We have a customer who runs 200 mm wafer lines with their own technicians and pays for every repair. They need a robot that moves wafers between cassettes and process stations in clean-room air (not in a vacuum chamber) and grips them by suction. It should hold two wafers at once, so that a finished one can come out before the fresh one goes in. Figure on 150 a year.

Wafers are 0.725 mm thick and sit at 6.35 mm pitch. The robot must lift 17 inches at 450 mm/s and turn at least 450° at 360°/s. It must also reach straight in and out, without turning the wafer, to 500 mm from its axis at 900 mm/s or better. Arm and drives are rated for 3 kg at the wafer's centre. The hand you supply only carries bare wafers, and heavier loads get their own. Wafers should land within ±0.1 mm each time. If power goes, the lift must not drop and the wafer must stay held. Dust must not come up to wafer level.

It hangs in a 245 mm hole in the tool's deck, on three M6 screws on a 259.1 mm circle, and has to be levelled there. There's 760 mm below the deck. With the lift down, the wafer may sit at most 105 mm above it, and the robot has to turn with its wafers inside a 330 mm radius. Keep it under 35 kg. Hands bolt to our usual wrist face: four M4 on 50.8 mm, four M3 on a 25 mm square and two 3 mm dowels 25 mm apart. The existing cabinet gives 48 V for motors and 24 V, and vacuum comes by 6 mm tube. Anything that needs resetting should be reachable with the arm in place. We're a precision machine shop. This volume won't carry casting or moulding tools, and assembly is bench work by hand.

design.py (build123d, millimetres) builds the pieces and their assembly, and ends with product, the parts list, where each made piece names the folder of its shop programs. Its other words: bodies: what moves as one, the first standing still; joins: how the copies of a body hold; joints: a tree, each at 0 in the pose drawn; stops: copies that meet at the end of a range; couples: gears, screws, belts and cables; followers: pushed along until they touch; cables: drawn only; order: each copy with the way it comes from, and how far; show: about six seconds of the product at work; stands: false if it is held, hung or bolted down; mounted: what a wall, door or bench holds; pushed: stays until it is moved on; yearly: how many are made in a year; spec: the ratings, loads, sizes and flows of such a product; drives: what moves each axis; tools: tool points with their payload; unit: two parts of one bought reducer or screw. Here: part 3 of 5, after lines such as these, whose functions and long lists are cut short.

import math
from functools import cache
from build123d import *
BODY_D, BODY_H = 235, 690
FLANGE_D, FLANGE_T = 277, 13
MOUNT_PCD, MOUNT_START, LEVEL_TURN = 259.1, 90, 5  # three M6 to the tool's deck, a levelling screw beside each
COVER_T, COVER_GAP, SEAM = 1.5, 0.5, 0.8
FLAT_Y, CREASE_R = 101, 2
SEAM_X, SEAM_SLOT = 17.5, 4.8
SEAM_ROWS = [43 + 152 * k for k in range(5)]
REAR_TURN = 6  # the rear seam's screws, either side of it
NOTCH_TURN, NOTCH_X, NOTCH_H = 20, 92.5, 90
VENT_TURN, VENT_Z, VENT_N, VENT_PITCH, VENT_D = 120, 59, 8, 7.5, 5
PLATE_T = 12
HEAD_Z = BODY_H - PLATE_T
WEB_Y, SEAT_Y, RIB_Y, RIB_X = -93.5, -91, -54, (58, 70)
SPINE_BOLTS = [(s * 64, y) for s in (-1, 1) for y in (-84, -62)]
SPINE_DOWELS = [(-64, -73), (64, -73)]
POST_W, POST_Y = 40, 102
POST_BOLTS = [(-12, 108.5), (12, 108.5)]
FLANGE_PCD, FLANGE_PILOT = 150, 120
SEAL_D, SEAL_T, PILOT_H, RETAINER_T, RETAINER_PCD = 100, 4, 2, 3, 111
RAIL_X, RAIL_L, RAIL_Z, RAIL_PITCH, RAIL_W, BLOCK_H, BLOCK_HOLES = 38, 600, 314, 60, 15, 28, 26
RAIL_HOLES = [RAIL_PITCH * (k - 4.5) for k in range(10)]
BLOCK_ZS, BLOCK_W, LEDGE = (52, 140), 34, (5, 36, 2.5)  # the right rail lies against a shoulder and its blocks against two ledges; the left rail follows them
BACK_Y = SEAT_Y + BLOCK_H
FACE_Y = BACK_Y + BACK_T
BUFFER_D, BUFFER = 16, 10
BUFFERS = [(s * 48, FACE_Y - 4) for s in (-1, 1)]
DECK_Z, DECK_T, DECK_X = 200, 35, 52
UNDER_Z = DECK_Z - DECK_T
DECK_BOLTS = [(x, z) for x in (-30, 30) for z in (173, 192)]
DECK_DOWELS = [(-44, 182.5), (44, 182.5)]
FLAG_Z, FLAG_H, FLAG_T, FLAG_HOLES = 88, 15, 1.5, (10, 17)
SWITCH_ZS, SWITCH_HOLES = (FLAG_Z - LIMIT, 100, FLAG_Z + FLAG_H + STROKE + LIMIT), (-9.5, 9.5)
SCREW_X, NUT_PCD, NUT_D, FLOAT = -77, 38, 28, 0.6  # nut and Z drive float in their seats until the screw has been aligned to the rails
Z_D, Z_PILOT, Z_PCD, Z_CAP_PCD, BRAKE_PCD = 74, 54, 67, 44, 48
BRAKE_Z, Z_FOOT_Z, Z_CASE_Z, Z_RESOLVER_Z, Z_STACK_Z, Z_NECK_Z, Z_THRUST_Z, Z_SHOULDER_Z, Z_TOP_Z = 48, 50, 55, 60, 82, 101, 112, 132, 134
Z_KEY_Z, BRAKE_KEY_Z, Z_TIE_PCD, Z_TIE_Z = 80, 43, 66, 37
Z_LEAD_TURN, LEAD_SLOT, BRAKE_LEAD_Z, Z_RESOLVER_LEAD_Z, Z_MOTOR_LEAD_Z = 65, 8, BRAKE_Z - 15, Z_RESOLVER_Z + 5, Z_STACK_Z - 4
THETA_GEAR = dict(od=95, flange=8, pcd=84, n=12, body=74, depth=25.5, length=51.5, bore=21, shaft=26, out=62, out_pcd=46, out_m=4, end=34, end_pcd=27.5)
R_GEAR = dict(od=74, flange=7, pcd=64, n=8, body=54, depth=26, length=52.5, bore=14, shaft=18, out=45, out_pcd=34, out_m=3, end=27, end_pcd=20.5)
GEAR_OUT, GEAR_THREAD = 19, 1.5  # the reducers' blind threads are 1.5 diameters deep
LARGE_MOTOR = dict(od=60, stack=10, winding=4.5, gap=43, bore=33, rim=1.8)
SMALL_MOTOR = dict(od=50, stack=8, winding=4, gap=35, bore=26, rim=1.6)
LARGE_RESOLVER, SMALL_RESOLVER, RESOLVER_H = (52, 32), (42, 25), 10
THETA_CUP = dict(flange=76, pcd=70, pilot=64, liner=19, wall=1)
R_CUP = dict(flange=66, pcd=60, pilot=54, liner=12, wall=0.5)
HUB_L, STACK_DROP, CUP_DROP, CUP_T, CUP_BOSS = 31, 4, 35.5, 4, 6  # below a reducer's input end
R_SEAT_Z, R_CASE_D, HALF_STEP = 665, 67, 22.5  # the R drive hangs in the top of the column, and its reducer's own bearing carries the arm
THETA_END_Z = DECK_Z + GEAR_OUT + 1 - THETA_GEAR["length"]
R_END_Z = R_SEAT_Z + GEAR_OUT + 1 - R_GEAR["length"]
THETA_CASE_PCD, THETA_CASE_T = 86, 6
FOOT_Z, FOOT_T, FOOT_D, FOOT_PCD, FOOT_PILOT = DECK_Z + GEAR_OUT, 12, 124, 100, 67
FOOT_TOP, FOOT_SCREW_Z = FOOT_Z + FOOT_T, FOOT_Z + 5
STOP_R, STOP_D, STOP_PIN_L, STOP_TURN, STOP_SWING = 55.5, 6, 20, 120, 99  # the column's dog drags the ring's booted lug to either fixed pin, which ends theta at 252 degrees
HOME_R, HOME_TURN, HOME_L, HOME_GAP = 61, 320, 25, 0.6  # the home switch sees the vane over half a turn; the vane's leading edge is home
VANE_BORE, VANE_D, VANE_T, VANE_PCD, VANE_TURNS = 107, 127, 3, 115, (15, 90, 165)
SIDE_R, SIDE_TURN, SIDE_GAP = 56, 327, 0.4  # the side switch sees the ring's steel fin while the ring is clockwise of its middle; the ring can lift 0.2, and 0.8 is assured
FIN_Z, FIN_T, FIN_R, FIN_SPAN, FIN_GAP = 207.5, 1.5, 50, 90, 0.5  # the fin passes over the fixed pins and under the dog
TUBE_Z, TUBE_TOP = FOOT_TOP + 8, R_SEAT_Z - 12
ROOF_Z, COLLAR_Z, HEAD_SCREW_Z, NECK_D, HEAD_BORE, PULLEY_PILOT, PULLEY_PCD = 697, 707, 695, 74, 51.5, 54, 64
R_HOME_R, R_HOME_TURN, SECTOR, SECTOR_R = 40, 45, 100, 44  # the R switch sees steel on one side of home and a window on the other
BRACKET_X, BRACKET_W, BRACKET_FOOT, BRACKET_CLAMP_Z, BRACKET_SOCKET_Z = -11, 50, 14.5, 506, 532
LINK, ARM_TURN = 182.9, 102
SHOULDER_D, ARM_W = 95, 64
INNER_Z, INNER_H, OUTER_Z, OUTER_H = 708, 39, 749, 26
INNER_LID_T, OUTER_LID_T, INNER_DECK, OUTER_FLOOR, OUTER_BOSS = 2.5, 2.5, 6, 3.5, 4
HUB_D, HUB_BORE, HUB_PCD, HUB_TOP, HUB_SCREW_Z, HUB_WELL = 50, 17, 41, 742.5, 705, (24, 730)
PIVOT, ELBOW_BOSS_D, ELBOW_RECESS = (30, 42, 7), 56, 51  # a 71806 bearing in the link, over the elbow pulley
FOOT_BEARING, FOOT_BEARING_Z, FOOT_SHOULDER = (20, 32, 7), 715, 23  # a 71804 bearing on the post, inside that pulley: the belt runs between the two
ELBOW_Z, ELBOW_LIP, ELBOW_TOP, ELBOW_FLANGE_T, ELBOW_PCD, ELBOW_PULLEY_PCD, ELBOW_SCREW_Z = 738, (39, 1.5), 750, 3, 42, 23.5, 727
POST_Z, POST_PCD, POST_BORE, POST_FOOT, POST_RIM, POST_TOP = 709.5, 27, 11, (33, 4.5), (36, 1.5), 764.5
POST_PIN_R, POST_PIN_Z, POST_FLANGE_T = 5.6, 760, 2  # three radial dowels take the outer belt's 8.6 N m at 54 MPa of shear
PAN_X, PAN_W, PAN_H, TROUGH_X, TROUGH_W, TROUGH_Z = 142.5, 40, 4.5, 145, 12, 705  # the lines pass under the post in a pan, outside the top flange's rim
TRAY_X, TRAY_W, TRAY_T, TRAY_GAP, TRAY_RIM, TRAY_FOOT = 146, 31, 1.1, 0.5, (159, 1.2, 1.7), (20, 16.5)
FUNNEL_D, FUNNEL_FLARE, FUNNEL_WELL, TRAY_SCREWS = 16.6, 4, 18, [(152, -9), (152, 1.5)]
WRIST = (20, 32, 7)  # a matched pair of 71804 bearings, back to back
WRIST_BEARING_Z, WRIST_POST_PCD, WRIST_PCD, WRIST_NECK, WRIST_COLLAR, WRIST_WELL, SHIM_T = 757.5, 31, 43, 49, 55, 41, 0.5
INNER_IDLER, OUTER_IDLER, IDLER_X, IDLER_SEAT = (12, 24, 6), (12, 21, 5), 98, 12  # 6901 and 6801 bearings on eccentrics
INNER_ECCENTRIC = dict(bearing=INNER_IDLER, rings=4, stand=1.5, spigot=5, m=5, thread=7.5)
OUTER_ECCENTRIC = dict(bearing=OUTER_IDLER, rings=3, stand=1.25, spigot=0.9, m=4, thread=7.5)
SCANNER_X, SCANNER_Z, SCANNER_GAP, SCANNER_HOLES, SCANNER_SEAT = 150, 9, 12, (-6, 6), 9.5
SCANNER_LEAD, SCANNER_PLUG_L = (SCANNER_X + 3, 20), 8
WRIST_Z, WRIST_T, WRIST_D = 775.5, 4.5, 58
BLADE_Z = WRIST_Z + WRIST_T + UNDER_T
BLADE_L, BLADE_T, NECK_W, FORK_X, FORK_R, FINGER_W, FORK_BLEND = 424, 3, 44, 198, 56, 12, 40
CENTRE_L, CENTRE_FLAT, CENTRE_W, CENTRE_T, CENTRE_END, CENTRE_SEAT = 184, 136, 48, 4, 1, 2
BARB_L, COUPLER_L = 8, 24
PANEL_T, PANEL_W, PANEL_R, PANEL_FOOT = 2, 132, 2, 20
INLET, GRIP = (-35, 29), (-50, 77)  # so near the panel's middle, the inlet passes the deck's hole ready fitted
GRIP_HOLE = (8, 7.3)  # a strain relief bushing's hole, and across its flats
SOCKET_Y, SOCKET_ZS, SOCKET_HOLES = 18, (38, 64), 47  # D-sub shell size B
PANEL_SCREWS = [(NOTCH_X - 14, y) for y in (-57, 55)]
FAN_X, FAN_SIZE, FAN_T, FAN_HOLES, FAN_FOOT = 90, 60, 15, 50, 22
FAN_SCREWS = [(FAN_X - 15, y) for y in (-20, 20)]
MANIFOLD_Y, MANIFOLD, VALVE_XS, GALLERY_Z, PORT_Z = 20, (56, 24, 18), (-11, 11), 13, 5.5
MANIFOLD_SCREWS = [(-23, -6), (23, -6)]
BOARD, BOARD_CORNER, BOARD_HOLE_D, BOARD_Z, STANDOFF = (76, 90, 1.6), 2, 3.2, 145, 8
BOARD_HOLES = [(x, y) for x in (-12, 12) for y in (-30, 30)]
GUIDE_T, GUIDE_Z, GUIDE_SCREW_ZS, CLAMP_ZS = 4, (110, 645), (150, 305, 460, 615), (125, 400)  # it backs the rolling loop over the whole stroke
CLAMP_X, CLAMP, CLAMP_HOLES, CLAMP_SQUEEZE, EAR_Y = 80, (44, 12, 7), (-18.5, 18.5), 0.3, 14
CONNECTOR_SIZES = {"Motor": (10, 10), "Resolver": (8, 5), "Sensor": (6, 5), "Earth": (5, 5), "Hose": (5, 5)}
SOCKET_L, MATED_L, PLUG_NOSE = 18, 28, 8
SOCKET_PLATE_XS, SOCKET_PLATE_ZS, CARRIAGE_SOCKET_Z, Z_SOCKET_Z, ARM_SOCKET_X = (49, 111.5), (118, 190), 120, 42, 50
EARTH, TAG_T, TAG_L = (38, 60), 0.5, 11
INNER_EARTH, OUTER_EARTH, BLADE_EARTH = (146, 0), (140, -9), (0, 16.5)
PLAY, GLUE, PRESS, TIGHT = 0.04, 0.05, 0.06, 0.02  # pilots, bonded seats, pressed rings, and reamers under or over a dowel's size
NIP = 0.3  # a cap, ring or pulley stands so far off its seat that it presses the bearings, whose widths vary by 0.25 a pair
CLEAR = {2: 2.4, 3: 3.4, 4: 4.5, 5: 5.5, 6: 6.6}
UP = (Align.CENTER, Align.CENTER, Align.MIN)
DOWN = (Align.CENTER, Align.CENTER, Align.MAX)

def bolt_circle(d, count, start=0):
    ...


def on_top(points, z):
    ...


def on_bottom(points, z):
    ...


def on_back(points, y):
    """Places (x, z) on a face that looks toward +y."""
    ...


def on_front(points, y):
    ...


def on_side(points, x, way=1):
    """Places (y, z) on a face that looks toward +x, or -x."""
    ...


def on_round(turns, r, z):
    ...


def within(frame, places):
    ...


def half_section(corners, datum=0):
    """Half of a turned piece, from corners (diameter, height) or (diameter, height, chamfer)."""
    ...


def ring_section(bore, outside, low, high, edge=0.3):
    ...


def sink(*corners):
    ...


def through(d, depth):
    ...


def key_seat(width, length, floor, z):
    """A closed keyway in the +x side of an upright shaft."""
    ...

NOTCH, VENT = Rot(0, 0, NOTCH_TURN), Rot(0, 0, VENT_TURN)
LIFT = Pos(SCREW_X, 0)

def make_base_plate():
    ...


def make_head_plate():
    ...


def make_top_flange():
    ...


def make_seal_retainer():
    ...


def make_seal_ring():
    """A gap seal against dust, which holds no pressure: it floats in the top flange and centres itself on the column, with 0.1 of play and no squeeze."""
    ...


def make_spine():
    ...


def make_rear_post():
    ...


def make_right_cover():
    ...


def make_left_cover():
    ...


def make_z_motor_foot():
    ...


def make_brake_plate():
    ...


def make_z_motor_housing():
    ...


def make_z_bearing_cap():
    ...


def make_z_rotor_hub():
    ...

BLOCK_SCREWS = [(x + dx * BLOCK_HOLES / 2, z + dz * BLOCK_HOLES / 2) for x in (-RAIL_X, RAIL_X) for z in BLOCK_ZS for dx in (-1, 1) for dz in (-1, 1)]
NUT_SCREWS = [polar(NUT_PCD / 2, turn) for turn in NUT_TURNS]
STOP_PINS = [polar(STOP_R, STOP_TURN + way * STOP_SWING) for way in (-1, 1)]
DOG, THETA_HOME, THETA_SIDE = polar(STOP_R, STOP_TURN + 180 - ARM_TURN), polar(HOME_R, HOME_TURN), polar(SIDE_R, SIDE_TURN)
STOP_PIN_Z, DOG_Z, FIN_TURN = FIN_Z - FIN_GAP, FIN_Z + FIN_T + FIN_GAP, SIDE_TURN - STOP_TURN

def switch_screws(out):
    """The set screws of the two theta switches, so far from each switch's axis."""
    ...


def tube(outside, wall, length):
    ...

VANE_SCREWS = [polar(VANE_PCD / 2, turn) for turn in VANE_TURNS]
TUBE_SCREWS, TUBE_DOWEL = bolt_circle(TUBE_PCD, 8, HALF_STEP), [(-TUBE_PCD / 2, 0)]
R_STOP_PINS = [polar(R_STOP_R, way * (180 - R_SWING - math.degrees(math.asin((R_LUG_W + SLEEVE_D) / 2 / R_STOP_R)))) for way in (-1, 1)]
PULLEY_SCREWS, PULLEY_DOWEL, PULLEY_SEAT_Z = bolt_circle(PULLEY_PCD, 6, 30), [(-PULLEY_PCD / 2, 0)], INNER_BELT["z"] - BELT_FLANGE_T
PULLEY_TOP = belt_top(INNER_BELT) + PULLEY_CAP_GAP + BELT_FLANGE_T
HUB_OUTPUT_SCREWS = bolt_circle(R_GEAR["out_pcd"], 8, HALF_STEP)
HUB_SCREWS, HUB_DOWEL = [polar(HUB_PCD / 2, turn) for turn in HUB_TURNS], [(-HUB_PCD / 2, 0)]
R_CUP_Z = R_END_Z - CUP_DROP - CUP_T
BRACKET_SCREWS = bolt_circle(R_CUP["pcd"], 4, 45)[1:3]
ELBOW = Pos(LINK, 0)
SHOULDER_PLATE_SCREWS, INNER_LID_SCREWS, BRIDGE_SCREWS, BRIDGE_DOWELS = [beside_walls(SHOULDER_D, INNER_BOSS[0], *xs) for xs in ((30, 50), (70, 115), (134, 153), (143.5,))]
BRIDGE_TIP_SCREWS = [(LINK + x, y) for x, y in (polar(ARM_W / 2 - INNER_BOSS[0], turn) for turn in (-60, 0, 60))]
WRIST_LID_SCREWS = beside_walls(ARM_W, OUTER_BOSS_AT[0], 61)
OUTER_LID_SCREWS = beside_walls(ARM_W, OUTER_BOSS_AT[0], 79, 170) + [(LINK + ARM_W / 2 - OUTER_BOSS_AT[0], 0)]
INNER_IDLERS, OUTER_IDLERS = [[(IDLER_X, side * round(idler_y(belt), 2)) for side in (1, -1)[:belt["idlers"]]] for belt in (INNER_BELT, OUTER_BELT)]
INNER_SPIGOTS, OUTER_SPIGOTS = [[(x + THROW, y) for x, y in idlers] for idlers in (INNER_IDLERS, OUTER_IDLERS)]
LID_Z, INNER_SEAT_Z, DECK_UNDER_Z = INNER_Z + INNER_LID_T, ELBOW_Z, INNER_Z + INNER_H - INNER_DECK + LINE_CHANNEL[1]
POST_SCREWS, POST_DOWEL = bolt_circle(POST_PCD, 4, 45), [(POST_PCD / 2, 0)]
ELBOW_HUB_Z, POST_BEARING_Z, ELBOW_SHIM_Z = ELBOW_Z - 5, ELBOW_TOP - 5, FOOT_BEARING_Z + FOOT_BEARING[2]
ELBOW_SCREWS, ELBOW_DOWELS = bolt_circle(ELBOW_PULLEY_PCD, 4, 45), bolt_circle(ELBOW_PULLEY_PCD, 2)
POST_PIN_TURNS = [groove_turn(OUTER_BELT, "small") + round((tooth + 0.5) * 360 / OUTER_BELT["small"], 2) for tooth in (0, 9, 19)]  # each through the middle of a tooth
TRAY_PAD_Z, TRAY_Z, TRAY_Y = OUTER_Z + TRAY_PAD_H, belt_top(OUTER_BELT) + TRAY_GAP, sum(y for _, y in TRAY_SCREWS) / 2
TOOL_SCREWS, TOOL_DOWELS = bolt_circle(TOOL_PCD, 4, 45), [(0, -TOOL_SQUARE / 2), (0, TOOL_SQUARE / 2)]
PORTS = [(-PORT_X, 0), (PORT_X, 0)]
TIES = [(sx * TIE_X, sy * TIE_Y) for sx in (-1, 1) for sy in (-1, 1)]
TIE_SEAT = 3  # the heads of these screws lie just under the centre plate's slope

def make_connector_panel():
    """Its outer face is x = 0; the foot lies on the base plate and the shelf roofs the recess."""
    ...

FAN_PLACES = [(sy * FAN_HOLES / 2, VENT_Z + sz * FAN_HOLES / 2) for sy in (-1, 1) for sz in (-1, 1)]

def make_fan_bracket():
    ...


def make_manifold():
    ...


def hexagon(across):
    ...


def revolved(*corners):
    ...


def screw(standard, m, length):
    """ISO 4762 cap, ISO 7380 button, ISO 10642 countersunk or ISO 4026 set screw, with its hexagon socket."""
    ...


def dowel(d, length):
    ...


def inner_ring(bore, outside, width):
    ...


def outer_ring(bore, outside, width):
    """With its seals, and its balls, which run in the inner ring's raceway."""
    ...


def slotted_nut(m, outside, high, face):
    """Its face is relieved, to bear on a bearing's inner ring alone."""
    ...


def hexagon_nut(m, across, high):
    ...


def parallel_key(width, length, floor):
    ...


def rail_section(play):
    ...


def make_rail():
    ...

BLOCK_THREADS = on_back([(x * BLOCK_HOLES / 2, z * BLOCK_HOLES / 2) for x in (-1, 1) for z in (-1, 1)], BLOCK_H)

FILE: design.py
def make_rail_block():
    with BuildPart() as part:
        with Locations((0, 4.3, 0)):
            Box(BLOCK_W, BLOCK_H - 4.3, 39.4, align=(Align.CENTER, Align.MIN, Align.CENTER))
            Box(33, BLOCK_H - 5.5, 61.4, align=(Align.CENTER, Align.MIN, Align.CENTER))
        extrude(rail_section(0.05), 31, both=True, mode=Mode.SUBTRACT)
        with Locations(BLOCK_THREADS):
            through(4, 5.2)
    return part.part


def make_ball_screw():
    """Its ends are machined to order; the shoulder on the thrust bearings is z = 0."""
    with BuildPart() as part:
        revolve(half_section([(0, BRAKE_Z - 12), (8, BRAKE_Z - 12, 0.5), (8, Z_RESOLVER_Z - 7), (10, Z_RESOLVER_Z - 7, 0.5), (10, Z_NECK_Z), (12, Z_NECK_Z, 0.3), (12, Z_SHOULDER_Z), (16, Z_SHOULDER_Z),
                              (16, HEAD_Z), (10, HEAD_Z), (10, HEAD_Z + 8), (9.6, HEAD_Z + 8), (9.6, HEAD_Z + 9.1), (10, HEAD_Z + 9.1), (10, HEAD_Z + 11, 0.5), (0, HEAD_Z + 11)], Z_SHOULDER_Z), Axis.Z)
        extrude(key_seat(3, 16, 3.2, Z_KEY_Z - Z_SHOULDER_Z), 3, mode=Mode.SUBTRACT)
        extrude(key_seat(2, 8, 2.8, BRAKE_KEY_Z - Z_SHOULDER_Z), 2, mode=Mode.SUBTRACT)
    return part.part


def make_ball_nut():
    with BuildPart() as part:
        revolve(half_section([(16, -10), (48, -10, 0.5), (48, 0, 0.5), (NUT_D, 0), (NUT_D, 47, 0.8), (16, 47)]), Axis.Z)
        Box(40, 48, 120, mode=Mode.INTERSECT)
        with Locations(on_top(NUT_SCREWS, 0)):
            through(CLEAR[5], 10)
    return part.part


def circlip(groove):
    with BuildPart() as part:
        with BuildSketch():
            with Locations((-0.3, 0)):
                Circle(groove / 2 + 1.5)
            with Locations([(groove / 2 + 1.6, y) for y in (-2, 2)]):
                Circle(1.6)
                Circle(0.7, mode=Mode.SUBTRACT)
            Circle(groove / 2, mode=Mode.SUBTRACT)
            Rectangle(groove, 1, align=(Align.MIN, Align.CENTER), mode=Mode.SUBTRACT)
        extrude(amount=1)
    return part.part


def make_brake_body():
    """The friction face that it is screwed to is z = 0; armature plate and coil body stand on three sleeves."""
    with BuildPart() as part:
        revolve(half_section([(15, 5), (55, 5), (55, 8), (52, 8), (52, 8.3), (56, 8.3), (56, 29, 0.6), (35, 29), (35, 28.2), (15, 28.2)]), Axis.Z)
        with PolarLocations(BRAKE_PCD / 2, 3, 180):
            Cylinder(2.75, 9, align=UP)
            Cylinder(1.6, 29, align=UP, mode=Mode.SUBTRACT)
    return part.part


def make_brake_disc():
    with BuildPart() as part:
        revolve(half_section([(8, 0), (40.5, 0), (40.5, 5), (14, 5), (14, 10), (8, 10)]), Axis.Z)
        Box(5, 2, 10, align=(Align.MIN, Align.CENTER, Align.MIN), mode=Mode.SUBTRACT)
    return part.part

@cache
def stator_stack(od, stack, gap, **_):
    with BuildPart() as part:
        add(tube(od, (od - gap) / 2, stack))
        with PolarLocations(gap / 2, 18):
            Box(2.4, 1.2, stack, align=UP, mode=Mode.SUBTRACT)
    return part.part


@cache
def stator_windings(od, stack, winding, gap, rim, **_):
    with BuildPart() as part:
        for root, end in ((0, -winding), (stack, stack + winding)):
            revolve(half_section([(gap + 2.6, root), (od - 2 * rim, root), (od - 2 * rim, end, 1.2), (gap + 2.6, end, 1.2)]), Axis.Z)
            with Locations((0, 0, end)):
                with PolarLocations((od + gap) / 4, 18):
                    Box(10, 0.9, 1.5 * winding, mode=Mode.SUBTRACT)
    return part.part


@cache
def motor_rotor(stack, gap, bore, **_):
    with BuildPart() as part:
        revolve(ring_section(bore, gap - 1.2, -2, stack + 2, 0.2), Axis.Z)
        with Locations((0, 0, stack / 2)):
            with PolarLocations(gap / 2 - 0.6, 20):
                Box(4, 0.5, stack + 4, mode=Mode.SUBTRACT)
    return part.part


@cache
def resolver_stator(outside, bore):
    return revolved((bore + 8, 1), (outside - 4, 1), (outside - 4, 0), (outside, 0, 0.3), (outside, RESOLVER_H, 0.3), (outside - 4, RESOLVER_H), (outside - 4, RESOLVER_H - 1), (bore + 8, RESOLVER_H - 1))


@cache
def resolver_rotor(outside, bore):
    return revolved((bore, 0), (bore + 3, 0), (bore + 3, 1), (bore + 7.2, 1), (bore + 7.2, RESOLVER_H - 1), (bore + 3, RESOLVER_H - 1), (bore + 3, RESOLVER_H), (bore, RESOLVER_H))


def gear_housing(od, flange, pcd, n, body, depth, shaft, out, **_):
    with BuildPart() as part:
        revolve(half_section([(shaft + 0.4, -depth), (body - PLAY, -depth, 0.8), (body - PLAY, 0), (od, 0, 0.3), (od, flange, 0.3), (body, flange), (body, GEAR_OUT - 3, 0.8),
                              (out + 0.2, GEAR_OUT - 3), (out + 0.2, 2), (shaft + 0.4, 2)]), Axis.Z)
        with Locations(on_top(bolt_circle(pcd, n), flange)):
            through(3.5, flange)
    return part.part


def gear_output(shaft, out, out_pcd, out_m, **_):
    with BuildPart() as part:
        revolve(half_section([(shaft + 0.4, 2.1), (out, 2.1, 0.5), (out, GEAR_OUT, 0.5), (shaft + 5, GEAR_OUT), (shaft + 5, GEAR_OUT - 1), (shaft + 0.4, GEAR_OUT - 1)]), Axis.Z)
        with Locations(on_top(bolt_circle(out_pcd, 8), GEAR_OUT)):
            through(out_m, GEAR_THREAD * out_m)
    return part.part


def gear_input(depth, length, bore, shaft, end, end_pcd, **_):
    low = GEAR_OUT + 1 - length
    with BuildPart() as part:
        revolve(half_section([(bore, low), (end, low, 0.3), (end, -depth - 0.2), (shaft, -depth - 0.2), (shaft, GEAR_OUT + 1, 0.5), (bore, GEAR_OUT + 1)]), Axis.Z)
        with Locations(on_bottom(bolt_circle(end_pcd, 6), low)):
            through(3, GEAR_THREAD * 3)
    return part.part


def make_buffer():
    return revolved((0, -8), (4, -8, 0.4), (4, 0), (BUFFER_D, 0), (BUFFER_D, BUFFER, 1), (0, BUFFER))


def make_fork_switch():
    with BuildPart() as part:
        Box(25, 7, 3, align=UP)
        Box(13, 7, 15, align=UP)
        with Locations((0, 0, 6)):
            Box(5, 7, 9, align=UP, mode=Mode.SUBTRACT)
        with Locations(on_top([(x, 0) for x in SWITCH_HOLES], 3)):
            through(3.2, 3)
    return part.part


def make_home_switch():
    return revolved((0, -HOME_L), (4, -HOME_L, 0.3), (4, 0, 0.3), (0, 0))


SCANNER_SOCKET = (SCANNER_LEAD[0] - SCANNER_X, SCANNER_Z - SCANNER_LEAD[1])


def make_scanner():
    """Its mounting face, with its socket, is z = 0; the window looks along the link."""
    with BuildPart() as part:
        with Locations((0, -7, 0)):
            Box(28, 20, 16, align=UP)
        fillet(part.edges().filter_by(Axis.Y), 2.5)
        with Locations(on_top([(x, 0) for x in SCANNER_HOLES], 16)):
            sink((5.7, 0), (5.7, SCANNER_SEAT - 16), (3.2, SCANNER_SEAT - 16), (3.2, -16))
        with Locations((14, -9, 8)):
            Box(1, 10, 8, mode=Mode.SUBTRACT)
        extrude(Pos(*SCANNER_SOCKET) * keyed_outline(4.1, 4.1), 5, mode=Mode.SUBTRACT)
    return part.part


def keyed_outline(wide, high):
    with BuildSketch() as sketch:
        Rectangle(wide, high)
        chamfer(sketch.vertices().group_by(Axis.Y)[-1], high / 4)
    return sketch.sketch


def make_scanner_plug():
    with BuildPart() as part:
        Box(5, 5, SCANNER_PLUG_L, align=DOWN)
        extrude(keyed_outline(4, 4), 4.5)
    return part.part


def lead_socket(wide, high):
    """It lies along z on its adhesive base, y = 0; the lead enters at z = 0."""
    with BuildPart() as part:
        Box(wide, high, SOCKET_L, align=(Align.CENTER, Align.MIN, Align.MIN))
        extrude(Pos(0, high / 2, SOCKET_L) * keyed_outline(wide - 1.6, high - 1.6), -PLUG_NOSE - 0.5, mode=Mode.SUBTRACT)
    return part.part


def lead_plug(wide, high):
    """Drawn in its socket, with its latch on top."""
    with BuildPart() as part:
        with Locations((0, high / 2, SOCKET_L)):
            Box(wide - 0.4, high - 0.4, MATED_L - SOCKET_L, align=UP)
        extrude(Pos(0, high / 2, SOCKET_L) * keyed_outline(wide - 1.7, high - 1.7), -PLUG_NOSE)
        with Locations((0, high + 0.6, SOCKET_L + 1)):
            Box(2.5, 1, 12)
        with Locations((0, high, SOCKET_L + 3)):
            Box(2.5, 1, 2)
    return part.part


def hose_union(wide, high):
    with BuildPart() as part:
        Box(wide, high, MATED_L, align=(Align.CENTER, Align.MIN, Align.MIN))
        chamfer(part.edges().filter_by(Axis.Z).group_by(Axis.Y)[-1], 1.2)
        with Locations((0, high / 2, MATED_L)):
            through(1.5, MATED_L)
    return part.part


def along_barb(rise, distance):
    return Pos(0, 0, 3.5) * Rot(0, 90 - rise, 0) * Pos(0, 0, distance)


def hose_barb(rise):
    with BuildPart() as part:
        extrude(hexagon(5), 2)
        Cylinder(1.5, 3, align=DOWN)
        Cylinder(1.8, 5, align=UP)
        with Locations(along_barb(rise, 0)):
            Cylinder(1, BARB_L, align=UP)
            Cylinder(0.5, BARB_L, align=UP, mode=Mode.SUBTRACT)
        with Locations((0, 0, 4.2)):
            Cylinder(0.7, 8, align=DOWN, mode=Mode.SUBTRACT)
    return part.part


def make_hose_coupler():
    """Its soft socket is pushed over the barb, whose tip is z = 0; the hose goes into the other end."""
    return revolved((1.96, -4.5), (4.6, -4.5, 0.5), (4.6, 17), (5.4, 17), (5.4, 18.5), (4.4, 18.5), (3.6, COUPLER_L), (2.5, COUPLER_L), (2.5, 0), (1.96, 0))


def make_o_ring():
    with BuildPart() as part:
        Torus(2.25, 0.5)
    return part.part


def d_sub(rows, pitch, row_pitch, male):
    """Its flange lies behind the panel, on z = 0."""
    with BuildPart() as part:
        Box(53, 12.5, 3, align=DOWN)
        Box(40, 10.5, 10, align=DOWN)
        with BuildSketch() as shell:
            Trapezoid(41, 10, 80)
            fillet(shell.vertices(), 2.5)
        extrude(amount=6)
        if male:
            extrude(offset(shell.sketch, -0.6, mode=Mode.PRIVATE), 6, mode=Mode.SUBTRACT)
        with Locations([((k - (count - 1) / 2) * pitch, (row - (len(rows) - 1) / 2) * row_pitch) for row, count in enumerate(rows) for k in range(count)]):
            Cylinder(0.5, 5.5 if male else 6, align=UP, mode=Mode.ADD if male else Mode.SUBTRACT)
        with GridLocations(SOCKET_HOLES, 1, 2, 1):
            through(3, 3)
    return part.part


def standoff(across, high, stud):
    with BuildPart() as part:
        extrude(hexagon(across), high)
        Cylinder(1.5, stud, align=DOWN)
        with Locations((0, 0, high)):
            through(3, min(high - 1, 6))
    return part.part


def make_vacuum_inlet():
    return revolved((4, -14), (12, -14, 0.5), (12, 0), (15, 0, 0.5), (15, 10, 0.8), (12, 10), (12, 12), (15, 12, 0.8), (15, 21, 1), (6, 21), (6, 6), (4, 6))


def grommet(bore, hole, wall, lip):
    return revolved((bore, 0.8), (lip, 0.8, 0.2), (lip, 0), (hole, 0), (hole, -wall), (lip, -wall), (lip, -wall - 0.8, 0.2), (bore, -wall - 0.8))


def make_cord_grip():
    """Its two halves close on the wires, and snap behind the panel."""
    hole, flats = GRIP_HOLE
    with BuildPart() as part:
        revolve(half_section([(0, -7.2), (hole - 1.8, -7.2), (hole + 1, -PANEL_T - 0.1), (hole - 0.2, -PANEL_T - 0.1), (hole - 0.2, 0), (0, 0)]), Axis.Z)
        Box(2 * hole, flats - 0.2, 20, mode=Mode.INTERSECT)
        revolve(half_section([(0, 0), (11, 0), (11, 4.8, 0.8), (0, 4.8)]), Axis.Z)
        with BuildSketch():
            SlotOverall(3.8, 1.8)
        extrude(amount=8, both=True, mode=Mode.SUBTRACT)
        Box(2 * hole, 0.3, 7.2, align=DOWN, mode=Mode.SUBTRACT)
    return part.part


def make_cable_clip():
    """Cables run along x under its finger."""
    with BuildPart() as part:
        with BuildSketch(Plane.YZ):
            Polygon((-7, 0), (7, 0), (7, 0.6), (5.3, 0.6), (5.3, 4), (-5.3, 4), (-5.3, 2), (-4.5, 2), (-4.5, 3.2), (4.5, 3.2), (4.5, 0.6), (-7, 0.6), align=None)
        extrude(amount=5, both=True)
    return part.part


def make_push_in_fitting():
    with BuildPart() as part:
        extrude(hexagon(8), 5)
        revolve(half_section([(0, -4), (5, -4, 0.4), (5, 0), (7.8, 0), (7.8, 12), (6, 12), (6, 13), (7.5, 13), (7.5, 14), (0, 14)]), Axis.Z)
        with Locations((0, 0, 14)):
            sink((4, 0), (4, -10), (2.5, -10), (2.5, -18))
    return part.part


def make_filter():
    return revolved((2, -4), (5, -4, 0.4), (5, 0), (10, 0, 0.8), (10, 18, 1.5), (2.2, 18), (2, 22), (1.2, 22), (1.2, 16), (2, 16))


def make_vacuum_sensor():
    with BuildPart() as part:
        extrude(hexagon(8), 4)
        revolve(half_section([(2, -4), (5, -4, 0.4), (5, 0), (7.8, 0), (7.8, 4), (9, 4), (9, 18, 1), (0, 18), (0, 2), (2, 2)]), Axis.Z)
    return part.part


def make_valve():
    with BuildPart() as part:
        Box(10, 23, 8, align=UP)
        Box(10, 13, 24, align=UP)
        with GridLocations(1, 18, 1, 2):
            Cylinder(1.1, 8, align=UP, mode=Mode.SUBTRACT)
        with GridLocations(1, 6, 1, 2):
            Cylinder(1, 4, align=UP, mode=Mode.SUBTRACT)
        with Locations((0, 0, 3)):  # open without current
            Box(2, 6, 1, align=UP, mode=Mode.SUBTRACT)
    return part.part


def make_fan():
    with BuildPart() as part:
        with BuildSketch():
            RectangleRounded(FAN_SIZE, FAN_SIZE, 4)
            Circle(28.5, mode=Mode.SUBTRACT)
            with GridLocations(FAN_HOLES, FAN_HOLES, 2, 2):
                Circle(1.7, mode=Mode.SUBTRACT)
        extrude(amount=FAN_T)
        with Locations((0, 0, FAN_T)):
            Cylinder(13, FAN_T - 1, align=DOWN)
            with PolarLocations(21, 4, 45):
                Box(18, 2.5, 2, align=DOWN)
        with PolarLocations(20, 7):
            with Locations(Pos(0, 0, 7) * Rot(35, 0, 0)):
                Box(15.5, 11, 1)
    return part.part


def make_earth_lug():
    with BuildPart() as part:
        Cylinder(4, 0.8, align=UP)
        with Locations((3, 0, 0)):
            Box(6, 4, 0.8, align=(Align.MIN, Align.CENTER, Align.MIN))
        with Locations((7, 0, 0)):
            Box(6, 4, 3.6, align=(Align.MIN, Align.CENTER, Align.MIN))
        Cylinder(2.15, 0.8, align=UP, mode=Mode.SUBTRACT)
    return part.part


def make_earth_tag():
    with BuildPart() as part:
        Cylinder(3, TAG_T, align=UP)
        with Locations((2, 0, 0)):
            Box(5, 3, TAG_T, align=(Align.MIN, Align.CENTER, Align.MIN))
        with Locations((TAG_L, 0, 0)):
            Box(5, 3, 2.8, align=(Align.MAX, Align.CENTER, Align.MIN))
        Cylinder(1.6, TAG_T, align=UP, mode=Mode.SUBTRACT)
    return part.part


def make_lead_connector():
    with BuildPart() as part:
        Box(9, 6, 17, align=UP)
        with Locations((0, 0, 5)):
            Box(11, 7.5, 6, align=UP)
        chamfer(part.edges().filter_by(Axis.Z), 0.8)
    return part.part


def make_lead_plug():
    return revolved((0, 0), (6, 0), (10, 4), (10, 24), (6.5, 28), (6.5, 47, 1), (0, 47))


# Where things stand

ARM, BLADE = Rot(0, 0, ARM_TURN), Rot(0, 0, ARM_TURN - 90)
ELBOW_AT = ARM * ELBOW
PANEL, MANIFOLD_AT = NOTCH * Pos(NOTCH_X, 0), Pos(0, MANIFOLD_Y, PLATE_T)
INNER_IDLER_AT, SECOND_IDLER_AT = within(ARM, on_bottom(INNER_IDLERS, INNER_SEAT_Z))
OUTER_IDLER_AT = ARM * Pos(*OUTER_IDLERS[0], OUTER_Z + OUTER_FLOOR)
IDLERS = {"Inner idler": (INNER_IDLER_AT, INNER_ECCENTRIC, "inner link"), "Second idler": (SECOND_IDLER_AT, INNER_ECCENTRIC, "inner link"), "Outer idler": (OUTER_IDLER_AT, OUTER_ECCENTRIC, "outer link")}
BRAKE_AT = LIFT * Pos(0, 0, BRAKE_Z) * Rot(0, 0, Z_LEAD_TURN) * Rot(180, 0, 0)
BOARD_AT = Pos(0, POST_Y - STANDOFF, BOARD_Z) * Rot(90, 0, 0)
THETA_HOME_Z, THETA_SIDE_Z, R_HOME_Z = FOOT_Z - VANE_T - HOME_GAP, FIN_Z - SIDE_GAP, INNER_Z - HOME_GAP
THETA_CUP_Z, VANE_AT = THETA_END_Z - CUP_DROP - CUP_T, Rot(0, 0, HOME_TURN) * Pos(0, 0, FOOT_Z - VANE_T)
LINER_Z, R_LINER_Z, SOCKET_PLATE_Y, CENTRE_TOP = THETA_CUP_Z - CUP_BOSS, R_CUP_Z - CUP_BOSS, EAR_Y - PANEL_T, BLADE_Z + BLADE_T + CENTRE_T
BRACKET_CLAMP = ARM * on_side([(0, BRACKET_CLAMP_Z)], BRACKET_X)[0] * Rot(0, 0, 90)
SCANNER_AT = ARM * on_back([(SCANNER_X, OUTER_Z + SCANNER_Z)], ARM_W / 2 + SCANNER_GAP)[0]
THETA_STACK_Z, R_STACK_Z = THETA_END_Z - STACK_DROP - LARGE_MOTOR["stack"], R_END_Z - STACK_DROP - SMALL_MOTOR["stack"]
BARB_RISES, BARB_TURNS = (50, 25), (0, 150)
BARBS = [BLADE * Pos(*port, BLADE_Z + BLADE_T + CENTRE_T) * Rot(0, 0, turn) for port, turn in zip(PORTS, BARB_TURNS)]
BARB_TIPS = [barb * along_barb(rise, BARB_L) for barb, rise in zip(BARBS, BARB_RISES)]
HOSE_LOOPS = ([(7, -3, 824)], [(-2, -3, 792), (-16, 3, 807), tuple((Rot(0, 0, 90 - ARM_TURN) * BARB_TIPS[1] * Pos(0, 0, COUPLER_L + 11)).position)])
INNER_CLIP_X = 102
CLIPS = ([place * Rot(0, 0, 90) for place in on_back([(-19, z) for z in (160, 280, 420)], WEB_Y)]
         + within(ARM, on_top([(80, -8.9)], OUTER_Z + OUTER_FLOOR) + on_bottom([(INNER_CLIP_X, 0)], DECK_UNDER_Z)))
CONNECTOR_AT = Location(Plane((156, -48, 44), z_dir=(1, 3, 17), x_dir=(17, 0, -1)))
PLUG_AT = Location(Plane((121, -83, 5), z_dir=(-21, -43, 0)))


def at(z):
    return Pos(0, 0, z)


def upright(x, y, z):
    """For a plate that is drawn lying and stands facing +y."""
    return Location(Plane((x, y, z), x_dir=(-1, 0, 0), z_dir=(0, 1, 0)))


def on_panel(y, z, depth=0):
    return PANEL * Location(Plane((-depth, y, z), x_dir=(0, 1, 0), z_dir=(1, 0, 0)))


def lying(point, along, off):
    """For a connector: its lead runs along, and it stands off the face that carries it."""
    return Location(Plane(point, x_dir=Vector(off).cross(Vector(along)), z_dir=along))


ABOVE, BELOW, BEHIND, FRONT, RIGHT, LEFT = (0, 0, 1), (0, 0, -1), (0, 1, 0), (0, -1, 0), (1, 0, 0), (-1, 0, 0)
LOOP_LINES = {"theta motor": "Motor", "R motor": "Motor", "theta resolver": "Resolver", "R resolver": "Resolver", "theta sensors": "Sensor", "arm sensors": "Sensor", "left hose": "Hose", "right hose": "Hose"}
LOOP_WIDTHS = [CONNECTOR_SIZES[kind][0] + 0.5 for kind in LOOP_LINES.values()]
CONNECTORS = {  # kind, body, the piece that carries it, place
    **{f"Z {kind.lower()}": (kind, "frame", "Rear post", lying((x, POST_Y, Z_SOCKET_Z), ABOVE, FRONT)) for kind, x in (("Motor", -8), ("Resolver", 7))},
    **{name: (kind, "carriage", "Socket plate", lying((SOCKET_PLATE_XS[0] + sum(LOOP_WIDTHS[:k]) + LOOP_WIDTHS[k] / 2, SOCKET_PLATE_Y, CARRIAGE_SOCKET_Z + MATED_L), BELOW, FRONT))
       for k, (name, kind) in enumerate(LOOP_LINES.items())},
    **{f"column {kind.lower()}": (kind, "column", "Coil bracket", ARM * lying((BRACKET_X, y, BRACKET_SOCKET_Z), ABOVE, RIGHT)) for kind, y in (("Motor", -11), ("Resolver", -1), ("Sensor", 7))},
    **{f"link {name}": (kind, "inner link", "Inner link", ARM * lying((ARM_SOCKET_X, y, DECK_UNDER_Z), RIGHT, BELOW))
       for name, kind, y in (("mapper", "Sensor", 6.2), ("right hose", "Hose", 0), ("left hose", "Hose", -5.7))},
    "R switch": ("Sensor", "column", "Coil bracket", ARM * lying((BRACKET_X, 21.5, BRACKET_SOCKET_Z), ABOVE, RIGHT)),
    "coil earth": ("Earth", "carriage", "Socket plate", lying((62, EAR_Y, CARRIAGE_SOCKET_Z + MATED_L), BELOW, BEHIND)),
}
COIL_PLUGS = ("R motor", "R resolver", "arm sensors", "coil earth")  # they hang from the column, and are plugged in when it stands
THETA_CUP_SCREWS, R_CUP_SCREWS = bolt_circle(THETA_CUP["pcd"], 4, 45), bolt_circle(R_CUP["pcd"], 4, 45)
EARTH_TAGS = {  # body, place: each bites into bare metal under its screw
    "loop": ("carriage", on_bottom(THETA_CUP_SCREWS[3:], THETA_CUP_Z)[0]),
    "coil": ("carriage", on_bottom(THETA_CUP_SCREWS[:1], THETA_CUP_Z)[0]),
    "column": ("column", ARM * on_bottom(R_CUP_SCREWS[:1], R_CUP_Z)[0] * Rot(0, 0, 180)),
    "inner link": ("inner link", ARM * on_bottom([INNER_EARTH], INNER_SEAT_Z)[0] * Rot(0, 0, 180)),
    "outer link": ("outer link", ARM * Pos(*OUTER_EARTH, TRAY_PAD_Z) * Rot(0, 0, 180)),
    "blade": ("blade", BLADE * Pos(*BLADE_EARTH, CENTRE_TOP)),
}


def on_tags(*names):
    return [EARTH_TAGS[name][1] * at(TAG_T) for name in names]


CAP, BUTTON, SUNK, SET = "ISO4762", "ISO7380", "ISO10642", "ISO4026"
SCREWS = {  # standard, thread, length, body, places
    "Spine foot screw": (CAP, 6, 16, "frame", on_bottom(SPINE_BOLTS, 6.5)),
    "Spine head screw": (CAP, 6, 16, "frame", on_top(SPINE_BOLTS, BODY_H - 6.5)),
    "Post foot screw": (CAP, 5, 16, "frame", on_bottom(POST_BOLTS, 6)),
    "Post head screw": (CAP, 5, 16, "frame", on_top(POST_BOLTS, BODY_H - 6)),
    "Flange screw": (CAP, 5, 14, "frame", on_bottom(bolt_circle(FLANGE_PCD, 6, 30), HEAD_Z + 6)),
    "Retainer screw": (SUNK, 3, 8, "frame", on_bottom(bolt_circle(RETAINER_PCD, 4), BODY_H - PILOT_H - RETAINER_T)),
    "Levelling screw": (SET, 6, 12, "frame", on_top(bolt_circle(MOUNT_PCD, 3, MOUNT_START + LEVEL_TURN), BODY_H + FLANGE_T - 0.5)),
    "Rail screw": (CAP, 4, 16, "frame", on_back([(x, RAIL_Z + z) for x in (-RAIL_X, RAIL_X) for z in RAIL_HOLES], SEAT_Y + 9.7)),
    "Switch screw": (CAP, 3, 8, "frame", on_back([(x, z) for x in SWITCH_HOLES for z in SWITCH_ZS], WEB_Y + 3)),
    "Front seam screw": (BUTTON, 4, 8, "frame", on_front([(x, z) for x in (-SEAM_X, SEAM_X) for z in SEAM_ROWS], -FLAT_Y)),
    "Rear seam screw": (BUTTON, 4, 8, "frame", [place for turn in (90 - REAR_TURN, 90 + REAR_TURN) for z in SEAM_ROWS for place in on_round([turn], BODY_D / 2, z)]),
    "Z motor screw": (CAP, 4, 55, "frame", within(LIFT, on_bottom(bolt_circle(Z_PCD, 4, 45), 7))),
    "Z tie screw": (CAP, 3, 25, "frame", within(LIFT, on_bottom(bolt_circle(Z_TIE_PCD, 2), Z_TIE_Z))),
    "Z cap screw": (CAP, 4, 12, "frame", within(LIFT, on_top(bolt_circle(Z_CAP_PCD, 4, 45), Z_TOP_Z + NIP + 4))),
    "Brake screw": (CAP, 3, 35, "frame", within(BRAKE_AT, on_top(bolt_circle(BRAKE_PCD, 3, 180), 29))),
    "Panel screw": (BUTTON, 4, 10, "frame", within(NOTCH, on_top(PANEL_SCREWS, PLATE_T + PANEL_T))),
    "Fan bracket screw": (BUTTON, 4, 10, "frame", within(VENT, on_top(FAN_SCREWS, PLATE_T + PANEL_T))),
    "Fan screw": (CAP, 3, 20, "frame", within(VENT, on_side(FAN_PLACES, FAN_X + FAN_T))),
    "Manifold screw": (CAP, 4, 25, "frame", within(MANIFOLD_AT, on_top(MANIFOLD_SCREWS, MANIFOLD[2]))),
    "Valve screw": (CAP, 2, 12, "frame", within(MANIFOLD_AT, on_top([(x, y) for x in VALVE_XS for y in (-9, 9)], MANIFOLD[2] + 8))),
    "Board screw": (BUTTON, 3, 6, "frame", within(BOARD_AT, on_top(BOARD_HOLES, BOARD[2]))),
    "Guide screw": (SUNK, 4, 10, "frame", on_back([(sum(RIB_X) / 2, z) for z in GUIDE_SCREW_ZS], RIB_Y + GUIDE_T)),
    "Guide clamp screw": (BUTTON, 3, 10, "frame", on_back([(CLAMP_X + x, z) for x in CLAMP_HOLES for z in CLAMP_ZS], RIB_Y + GUIDE_T + CLAMP[2])),
    "Earth screw": (BUTTON, 4, 10, "frame", on_top([EARTH], PLATE_T + 0.8)),
    "Block screw": (CAP, 4, 12, "carriage", on_back(BLOCK_SCREWS, FACE_Y - 4.5)),
    "Platform screw": (CAP, 6, 16, "carriage", on_front(DECK_BOLTS, BACK_Y + 6.5)),
    "Flag screw": (BUTTON, 3, 8, "carriage", on_front([(x, FLAG_Z + FLAG_H / 2) for x in FLAG_HOLES], BACK_Y - FLAG_T)),
    "Ball nut screw": (CAP, 5, 20, "carriage", within(LIFT, on_bottom(NUT_SCREWS, UNDER_Z - 10))),
    "Carriage clamp screw": (BUTTON, 3, 16, "carriage", on_front([(CLAMP_X + x, DECK_Z - DECK_T / 2) for x in CLAMP_HOLES], SOCKET_PLATE_Y - CLAMP[2])),
    "Theta switch set screw": (SET, 3, 3, "carriage", switch_screws(5)),
    "Theta gear screw": (CAP, 3, 16, "carriage", on_top(bolt_circle(THETA_GEAR["pcd"], THETA_GEAR["n"]), DECK_Z + THETA_GEAR["flange"])),
    "Theta housing screw": (CAP, 4, 14, "carriage", on_bottom(bolt_circle(THETA_CASE_PCD, 4), UNDER_Z - THETA_CASE_T)),
    "Theta cup screw": (CAP, 3, 10, "carriage", on_bottom(THETA_CUP_SCREWS[1:3], THETA_CUP_Z) + on_tags("loop", "coil")),
    "Theta hub screw": (CAP, 3, 35, "theta rotor", on_bottom(bolt_circle(THETA_GEAR["end_pcd"], 6), THETA_END_Z - HUB_L)),
    "Column foot screw": (CAP, 4, 10, "column", within(ARM, on_top(bolt_circle(THETA_GEAR["out_pcd"], 8), FOOT_SCREW_Z))),
    "Vane screw": (SUNK, 3, 8, "column", within(VANE_AT, on_bottom(VANE_SCREWS, 0))),
    "Tube flange screw": (CAP, 4, 16, "column", within(ARM, on_top(bolt_circle(FOOT_PCD, 6, 30), TUBE_Z))),
    "R gear screw": (CAP, 3, 12, "column", within(ARM, on_top(bolt_circle(R_GEAR["pcd"], R_GEAR["n"], HALF_STEP), R_SEAT_Z + R_GEAR["flange"]))),
    "R cup screw": (CAP, 3, 10, "column", within(ARM, on_bottom(R_CUP_SCREWS[3:], R_CUP_Z)) + on_tags("column")),
    "Coil bracket screw": (CAP, 3, 12, "column", within(ARM, on_bottom(BRACKET_SCREWS, R_CUP_Z - PANEL_T))),
    "Coil clamp screw": (BUTTON, 3, 12, "column", within(BRACKET_CLAMP, on_top([(x, 0) for x in CLAMP_HOLES], CLAMP[2]))),
    "Tube foot screw": (CAP, 3, 12, "column", within(ARM, on_bottom(TUBE_SCREWS, FOOT_TOP + 3.5))),
    "Tube head screw": (CAP, 3, 50, "column", within(ARM, on_top(TUBE_SCREWS, HEAD_SCREW_Z))),
    "R switch set screw": (SET, 3, 3, "column", within(ARM, on_round([R_HOME_TURN], R_HOME_R + 5, COLLAR_Z - 5))),
    "Shoulder pulley screw": (SUNK, 4, 35, "column", within(ARM, on_top(PULLEY_SCREWS, PULLEY_TOP))),
    "R hub screw": (CAP, 3, 35, "R rotor", within(ARM, on_bottom(bolt_circle(R_GEAR["end_pcd"], 6), R_END_Z - HUB_L))),
    "Shoulder hub screw": (CAP, 3, 25, "inner link", within(ARM, on_top(HUB_OUTPUT_SCREWS, HUB_SCREW_Z))),
    "Inner link screw": (SUNK, 4, 14, "inner link", within(ARM, on_top(HUB_SCREWS, INNER_Z + INNER_H))),
    "Inner idler screw": (SUNK, INNER_ECCENTRIC["m"], 10, "inner link", within(ARM, on_top(INNER_SPIGOTS, INNER_Z + INNER_H))),
    "Shoulder plate screw": (SUNK, 3, 8, "inner link", within(ARM, on_bottom(SHOULDER_PLATE_SCREWS, INNER_Z))),
    "Inner lid screw": (SUNK, 3, 8, "inner link", within(ARM, on_bottom(INNER_LID_SCREWS, INNER_Z))),
    "Bridge screw": (SUNK, 3, 8, "inner link", within(ARM, on_bottom(BRIDGE_SCREWS + BRIDGE_TIP_SCREWS, INNER_Z))),
    "Elbow post screw": (SUNK, 3, 10, "inner link", within(ELBOW_AT, on_bottom(POST_SCREWS, INNER_Z - PAN_H))),
    "Inner earth screw": (BUTTON, 3, 6, "inner link", on_tags("inner link")),
    "Elbow pulley screw": (BUTTON, 3, 12, "outer link", within(ELBOW_AT, on_bottom(ELBOW_SCREWS, ELBOW_SCREW_Z))),
    "Outer earth screw": (BUTTON, 3, 6, "outer link", on_tags("outer link")),
    "Outer link screw": (SUNK, 3, 6, "outer link", within(ELBOW_AT, on_top(bolt_circle(ELBOW_PCD, 6, 30), OUTER_Z + OUTER_BOSS))),
    "Outer idler screw": (SUNK, OUTER_ECCENTRIC["m"], 8, "outer link", within(ARM, on_bottom(OUTER_SPIGOTS, OUTER_Z))),

    "Elbow guide screw": (SUNK, 3, 20, "outer link", within(ARM, on_top(TRAY_SCREWS, TRAY_Z + TRAY_T))),
    "Wrist post screw": (SUNK, 3, 6, "outer link", within(ARM, on_bottom(bolt_circle(WRIST_POST_PCD, 4, 45), OUTER_Z + 0.5))),
    "Outer lid screw": (SUNK, 3, 8, "outer link", within(ARM, on_top(OUTER_LID_SCREWS, OUTER_Z + OUTER_H))),
    "Wrist lid screw": (SUNK, 3, 8, "outer link", within(ARM, on_top(WRIST_LID_SCREWS, OUTER_Z + OUTER_H))),
    "Scanner screw": (CAP, 3, 25, "outer link", within(SCANNER_AT, on_top([(x, 0) for x in SCANNER_HOLES], SCANNER_SEAT))),
    "Wrist flange screw": (BUTTON, 3, 8, "blade", within(BLADE, on_top(bolt_circle(WRIST_PCD, 6), WRIST_Z + WRIST_T - 1.8))),
    "Blade screw": (BUTTON, 4, 10, "blade", within(BLADE, on_top(TOOL_SCREWS, CENTRE_TOP - CENTRE_SEAT))),
    "Blade tie screw": (SUNK, 3, 6, "blade", within(BLADE, on_top(TIES, BLADE_Z + BLADE_T + TIE_SEAT))),
    "Blade earth screw": (BUTTON, 3, 4, "blade", on_tags("blade")),
}
PINS = {  # diameter, length, body, places
    "Spine foot dowel": (5, 16, "frame", on_bottom(SPINE_DOWELS, PLATE_T + 7.5)),
    "Spine head dowel": (5, 16, "frame", on_top(SPINE_DOWELS, HEAD_Z - 7.5)),
    "Platform dowel": (5, 16, "carriage", on_front(DECK_DOWELS, FACE_Y + 7.5)),
    "Theta stop pin": (STOP_D, STOP_PIN_L, "carriage", on_top(STOP_PINS, STOP_PIN_Z - STOP_PIN_L)),
    "Column dog": (STOP_D, STOP_PIN_L, "column", within(ARM, on_top([DOG], DOG_Z))),
    "Tube foot dowel": (4, 24, "column", within(ARM, on_top(TUBE_DOWEL, FOOT_TOP - 8))),
    "Tube head dowel": (4, 24, "column", within(ARM, on_top(TUBE_DOWEL, TUBE_TOP - 6))),
    "Shoulder stop pin": (5, 22, "column", within(ARM, on_bottom(R_STOP_PINS, ROOF_Z + 10))),
    "Shoulder pulley dowel": (3, 12, "column", within(ARM, on_top(PULLEY_DOWEL, PULLEY_SEAT_Z - 6))),
    "Shoulder hub dowel": (4, 10, "inner link", within(ARM, on_top(HUB_DOWEL, HUB_TOP - 6))),
    "Bridge dowel": (3, 10, "inner link", within(ARM, on_bottom(BRIDGE_DOWELS, LID_Z + 7.5))),
    "Elbow post dowel": (3, 10, "inner link", within(ELBOW_AT, on_bottom(POST_DOWEL, POST_Z + POST_FOOT[1]))),
    "Post pulley dowel": (3, 6, "inner link", within(ELBOW_AT, on_round(POST_PIN_TURNS, POST_PIN_R, POST_PIN_Z))),
    "Elbow pulley dowel": (3, 12, "outer link", within(ELBOW_AT, on_bottom(ELBOW_DOWELS, ELBOW_HUB_Z + 6))),
    "Blade dowel": (3, 6, "blade", within(BLADE, on_top(TOOL_DOWELS, WRIST_Z + WRIST_T - 3))),
}
HARD_PINS = ("Theta stop pin", "Column dog", "Shoulder stop pin")
BEARINGS = {  # designation, sizes, body of the inner ring, body of the outer ring, places
    "Thrust bearing": ("angular contact ball bearing 7201 2RS, 12 x 32 x 10", (12, 32, 10), "Z screw", "frame", [LIFT * at(Z_THRUST_Z + z) for z in (0, 10)]),
    "Screw head bearing": ("BEARING 6000", (10, 26, 8), "Z screw", "frame", [LIFT * at(HEAD_Z)]),
    "Elbow bearing": ("thin section angular contact ball bearing 71806 2RS, 30 x 42 x 7", PIVOT, "outer link", "inner link", [ELBOW_AT * at(ELBOW_Z)]),
    "Elbow foot bearing": ("thin section angular contact ball bearing 71804 2RS, 20 x 32 x 7", FOOT_BEARING, "inner link", "outer link", [ELBOW_AT * at(FOOT_BEARING_Z)]),
    "Post bearing": ("BEARING 6802", (15, 24, 5), "inner link", "outer link", [ELBOW_AT * at(POST_BEARING_Z)]),
    "Wrist bearing": ("thin section angular contact ball bearing 71804 2RS, 20 x 32 x 7", WRIST, "outer link", "blade", [at(WRIST_BEARING_Z + z) for z in (0, WRIST[2])]),
    **{name: ({INNER_IDLER: "BEARING 6901", OUTER_IDLER: "BEARING 6801"}[sizes["bearing"]], sizes["bearing"], link, name.lower(),
              [place * at(sizes["stand"] + k * sizes["bearing"][2]) for k in range(sizes["rings"])]) for name, (place, sizes, link) in IDLERS.items()},
}


def copies(piece, places):
    return [place * piece for place in places]


def screws(name):
    return copies(screw(*SCREWS[name][:3]), SCREWS[name][-1])


def pins(name):
    return copies(dowel(*PINS[name][:2]), PINS[name][-1])


def connectors(kind, half):
    return copies(half(*CONNECTOR_SIZES[kind]), [place for its_kind, *_, place in CONNECTORS.values() if its_kind == kind])


def inner_rings(name):
    return copies(inner_ring(*BEARINGS[name][1]), BEARINGS[name][-1])


def outer_rings(name):
    return copies(outer_ring(*BEARINGS[name][1]), BEARINGS[name][-1])


if __name__ == "__main__":
    assembly = Compound(children=[
        Pos(0, 0, 0) * make_base_plate(),  # Base plate-1
        at(PLATE_T) * make_spine(),  # Spine-1
        at(PLATE_T) * make_rear_post(),  # Rear post-1
        at(HEAD_Z) * make_head_plate(),  # Head plate-1
        at(BODY_H) * make_top_flange(),  # Top flange-1
        at(BODY_H - PILOT_H) * make_seal_ring(),  # Seal ring-1
        at(BODY_H - PILOT_H - RETAINER_T) * make_seal_retainer(),  # Seal retainer-1
        at(COVER_GAP) * make_left_cover(),  # Left cover-1
        at(COVER_GAP) * make_right_cover(),  # Right cover-1
        *copies(make_rail(), [Pos(x, SEAT_Y, RAIL_Z) for x in (-RAIL_X, RAIL_X)]),  # Rail
        *copies(make_buffer(), on_top(BUFFERS, PLATE_T) + on_bottom(BUFFERS, HEAD_Z)),  # Buffer
        *copies(make_fork_switch(), on_back([(0, z) for z in SWITCH_ZS], WEB_Y)),  # Z switch
        LIFT * at(PLATE_T) * make_z_motor_foot(),  # Z motor foot-1
        LIFT * at(BRAKE_Z) * make_brake_plate(),  # Brake plate-1
        LIFT * at(Z_CASE_Z) * make_z_motor_housing(),  # Z motor housing-1
        LIFT * at(Z_TOP_Z + NIP) * make_z_bearing_cap(),  # Z bearing cap-1
        LIFT * at(Z_STACK_Z) * stator_stack(**LARGE_MOTOR),  # Z stator-1
        LIFT * at(Z_STACK_Z) * stator_windings(**LARGE_MOTOR),  # Z windings-1
        LIFT * at(Z_RESOLVER_Z) * resolver_stator(*LARGE_RESOLVER),  # Z resolver stator-1
        BRAKE_AT * make_brake_body(),  # Brake body-1
        LIFT * at(Z_SHOULDER_Z) * make_ball_screw(),  # Ball screw-1
        LIFT * at(Z_RESOLVER_Z) * make_z_rotor_hub(),  # Z rotor hub-1
        LIFT * at(Z_STACK_Z) * motor_rotor(**LARGE_MOTOR),  # Z rotor-1
        LIFT * at(Z_RESOLVER_Z) * resolver_rotor(*LARGE_RESOLVER),  # Z resolver rotor-1
        LIFT * at(BRAKE_Z) * Rot(180, 0, 0) * make_brake_disc(),  # Brake disc-1
        LIFT * at(Z_THRUST_Z - 8) * slotted_nut(12, 20, 8, 18),  # Thrust nut-1
        LIFT * at(Z_RESOLVER_Z - 5) * hexagon_nut(10, 16, 5),  # Z hub nut-1
        LIFT * at(Z_KEY_Z) * parallel_key(3, 16, 3.2),  # Z hub key-1
        LIFT * at(BRAKE_KEY_Z) * parallel_key(2, 8, 2.8),  # Brake key-1
        LIFT * at(HEAD_Z + 8.05) * circlip(9.6),  # Circlip-1
        PANEL * at(PLATE_T) * make_connector_panel(),  # Connector panel-1
        on_panel(SOCKET_Y, SOCKET_ZS[0], PANEL_T) * d_sub((13, 12), 2.77, 2.84, male=True),  # Power socket-1
        on_panel(SOCKET_Y, SOCKET_ZS[1], PANEL_T) * d_sub((15, 15, 14), 2.29, 1.98, male=False),  # Signal socket-1
        *copies(standoff(4.8, 4, 5), [on_panel(SOCKET_Y + s * SOCKET_HOLES / 2, z) for z in SOCKET_ZS for s in (-1, 1)]),  # Jack screw
        on_panel(*INLET) * make_vacuum_inlet(),  # Vacuum inlet-1
        on_panel(*INLET, PANEL_T + 2.5) * hexagon_nut(12, 15, 2.5),  # Inlet nut-1
        on_panel(*GRIP) * make_cord_grip(),  # Cord grip-1
        CONNECTOR_AT * make_lead_connector(),  # Lead connector-1
        PLUG_AT * make_lead_plug(),  # Lead plug-1
        VENT * Pos(FAN_X, 0, PLATE_T) * make_fan_bracket(),  # Fan bracket-1
        VENT * Pos(FAN_X, 0, VENT_Z) * Rot(0, 90, 0) * make_fan(),  # Fan-1
        *copies(hexagon_nut(3, 5.5, 2.4), within(VENT, on_side(FAN_PLACES, FAN_X - PANEL_T, -1))),  # Fan nut
        MANIFOLD_AT * make_manifold(),  # Manifold-1
        *copies(make_valve(), within(MANIFOLD_AT, on_top([(x, 0) for x in VALVE_XS], MANIFOLD[2]))),  # Valve
        *copies(make_filter(), within(MANIFOLD_AT, on_front([(x, PORT_Z) for x in VALVE_XS], -MANIFOLD[1] / 2))),  # Filter
        *copies(make_vacuum_sensor(), within(MANIFOLD_AT, on_back([(x, PORT_Z) for x in VALVE_XS], MANIFOLD[1] / 2))),  # Vacuum sensor
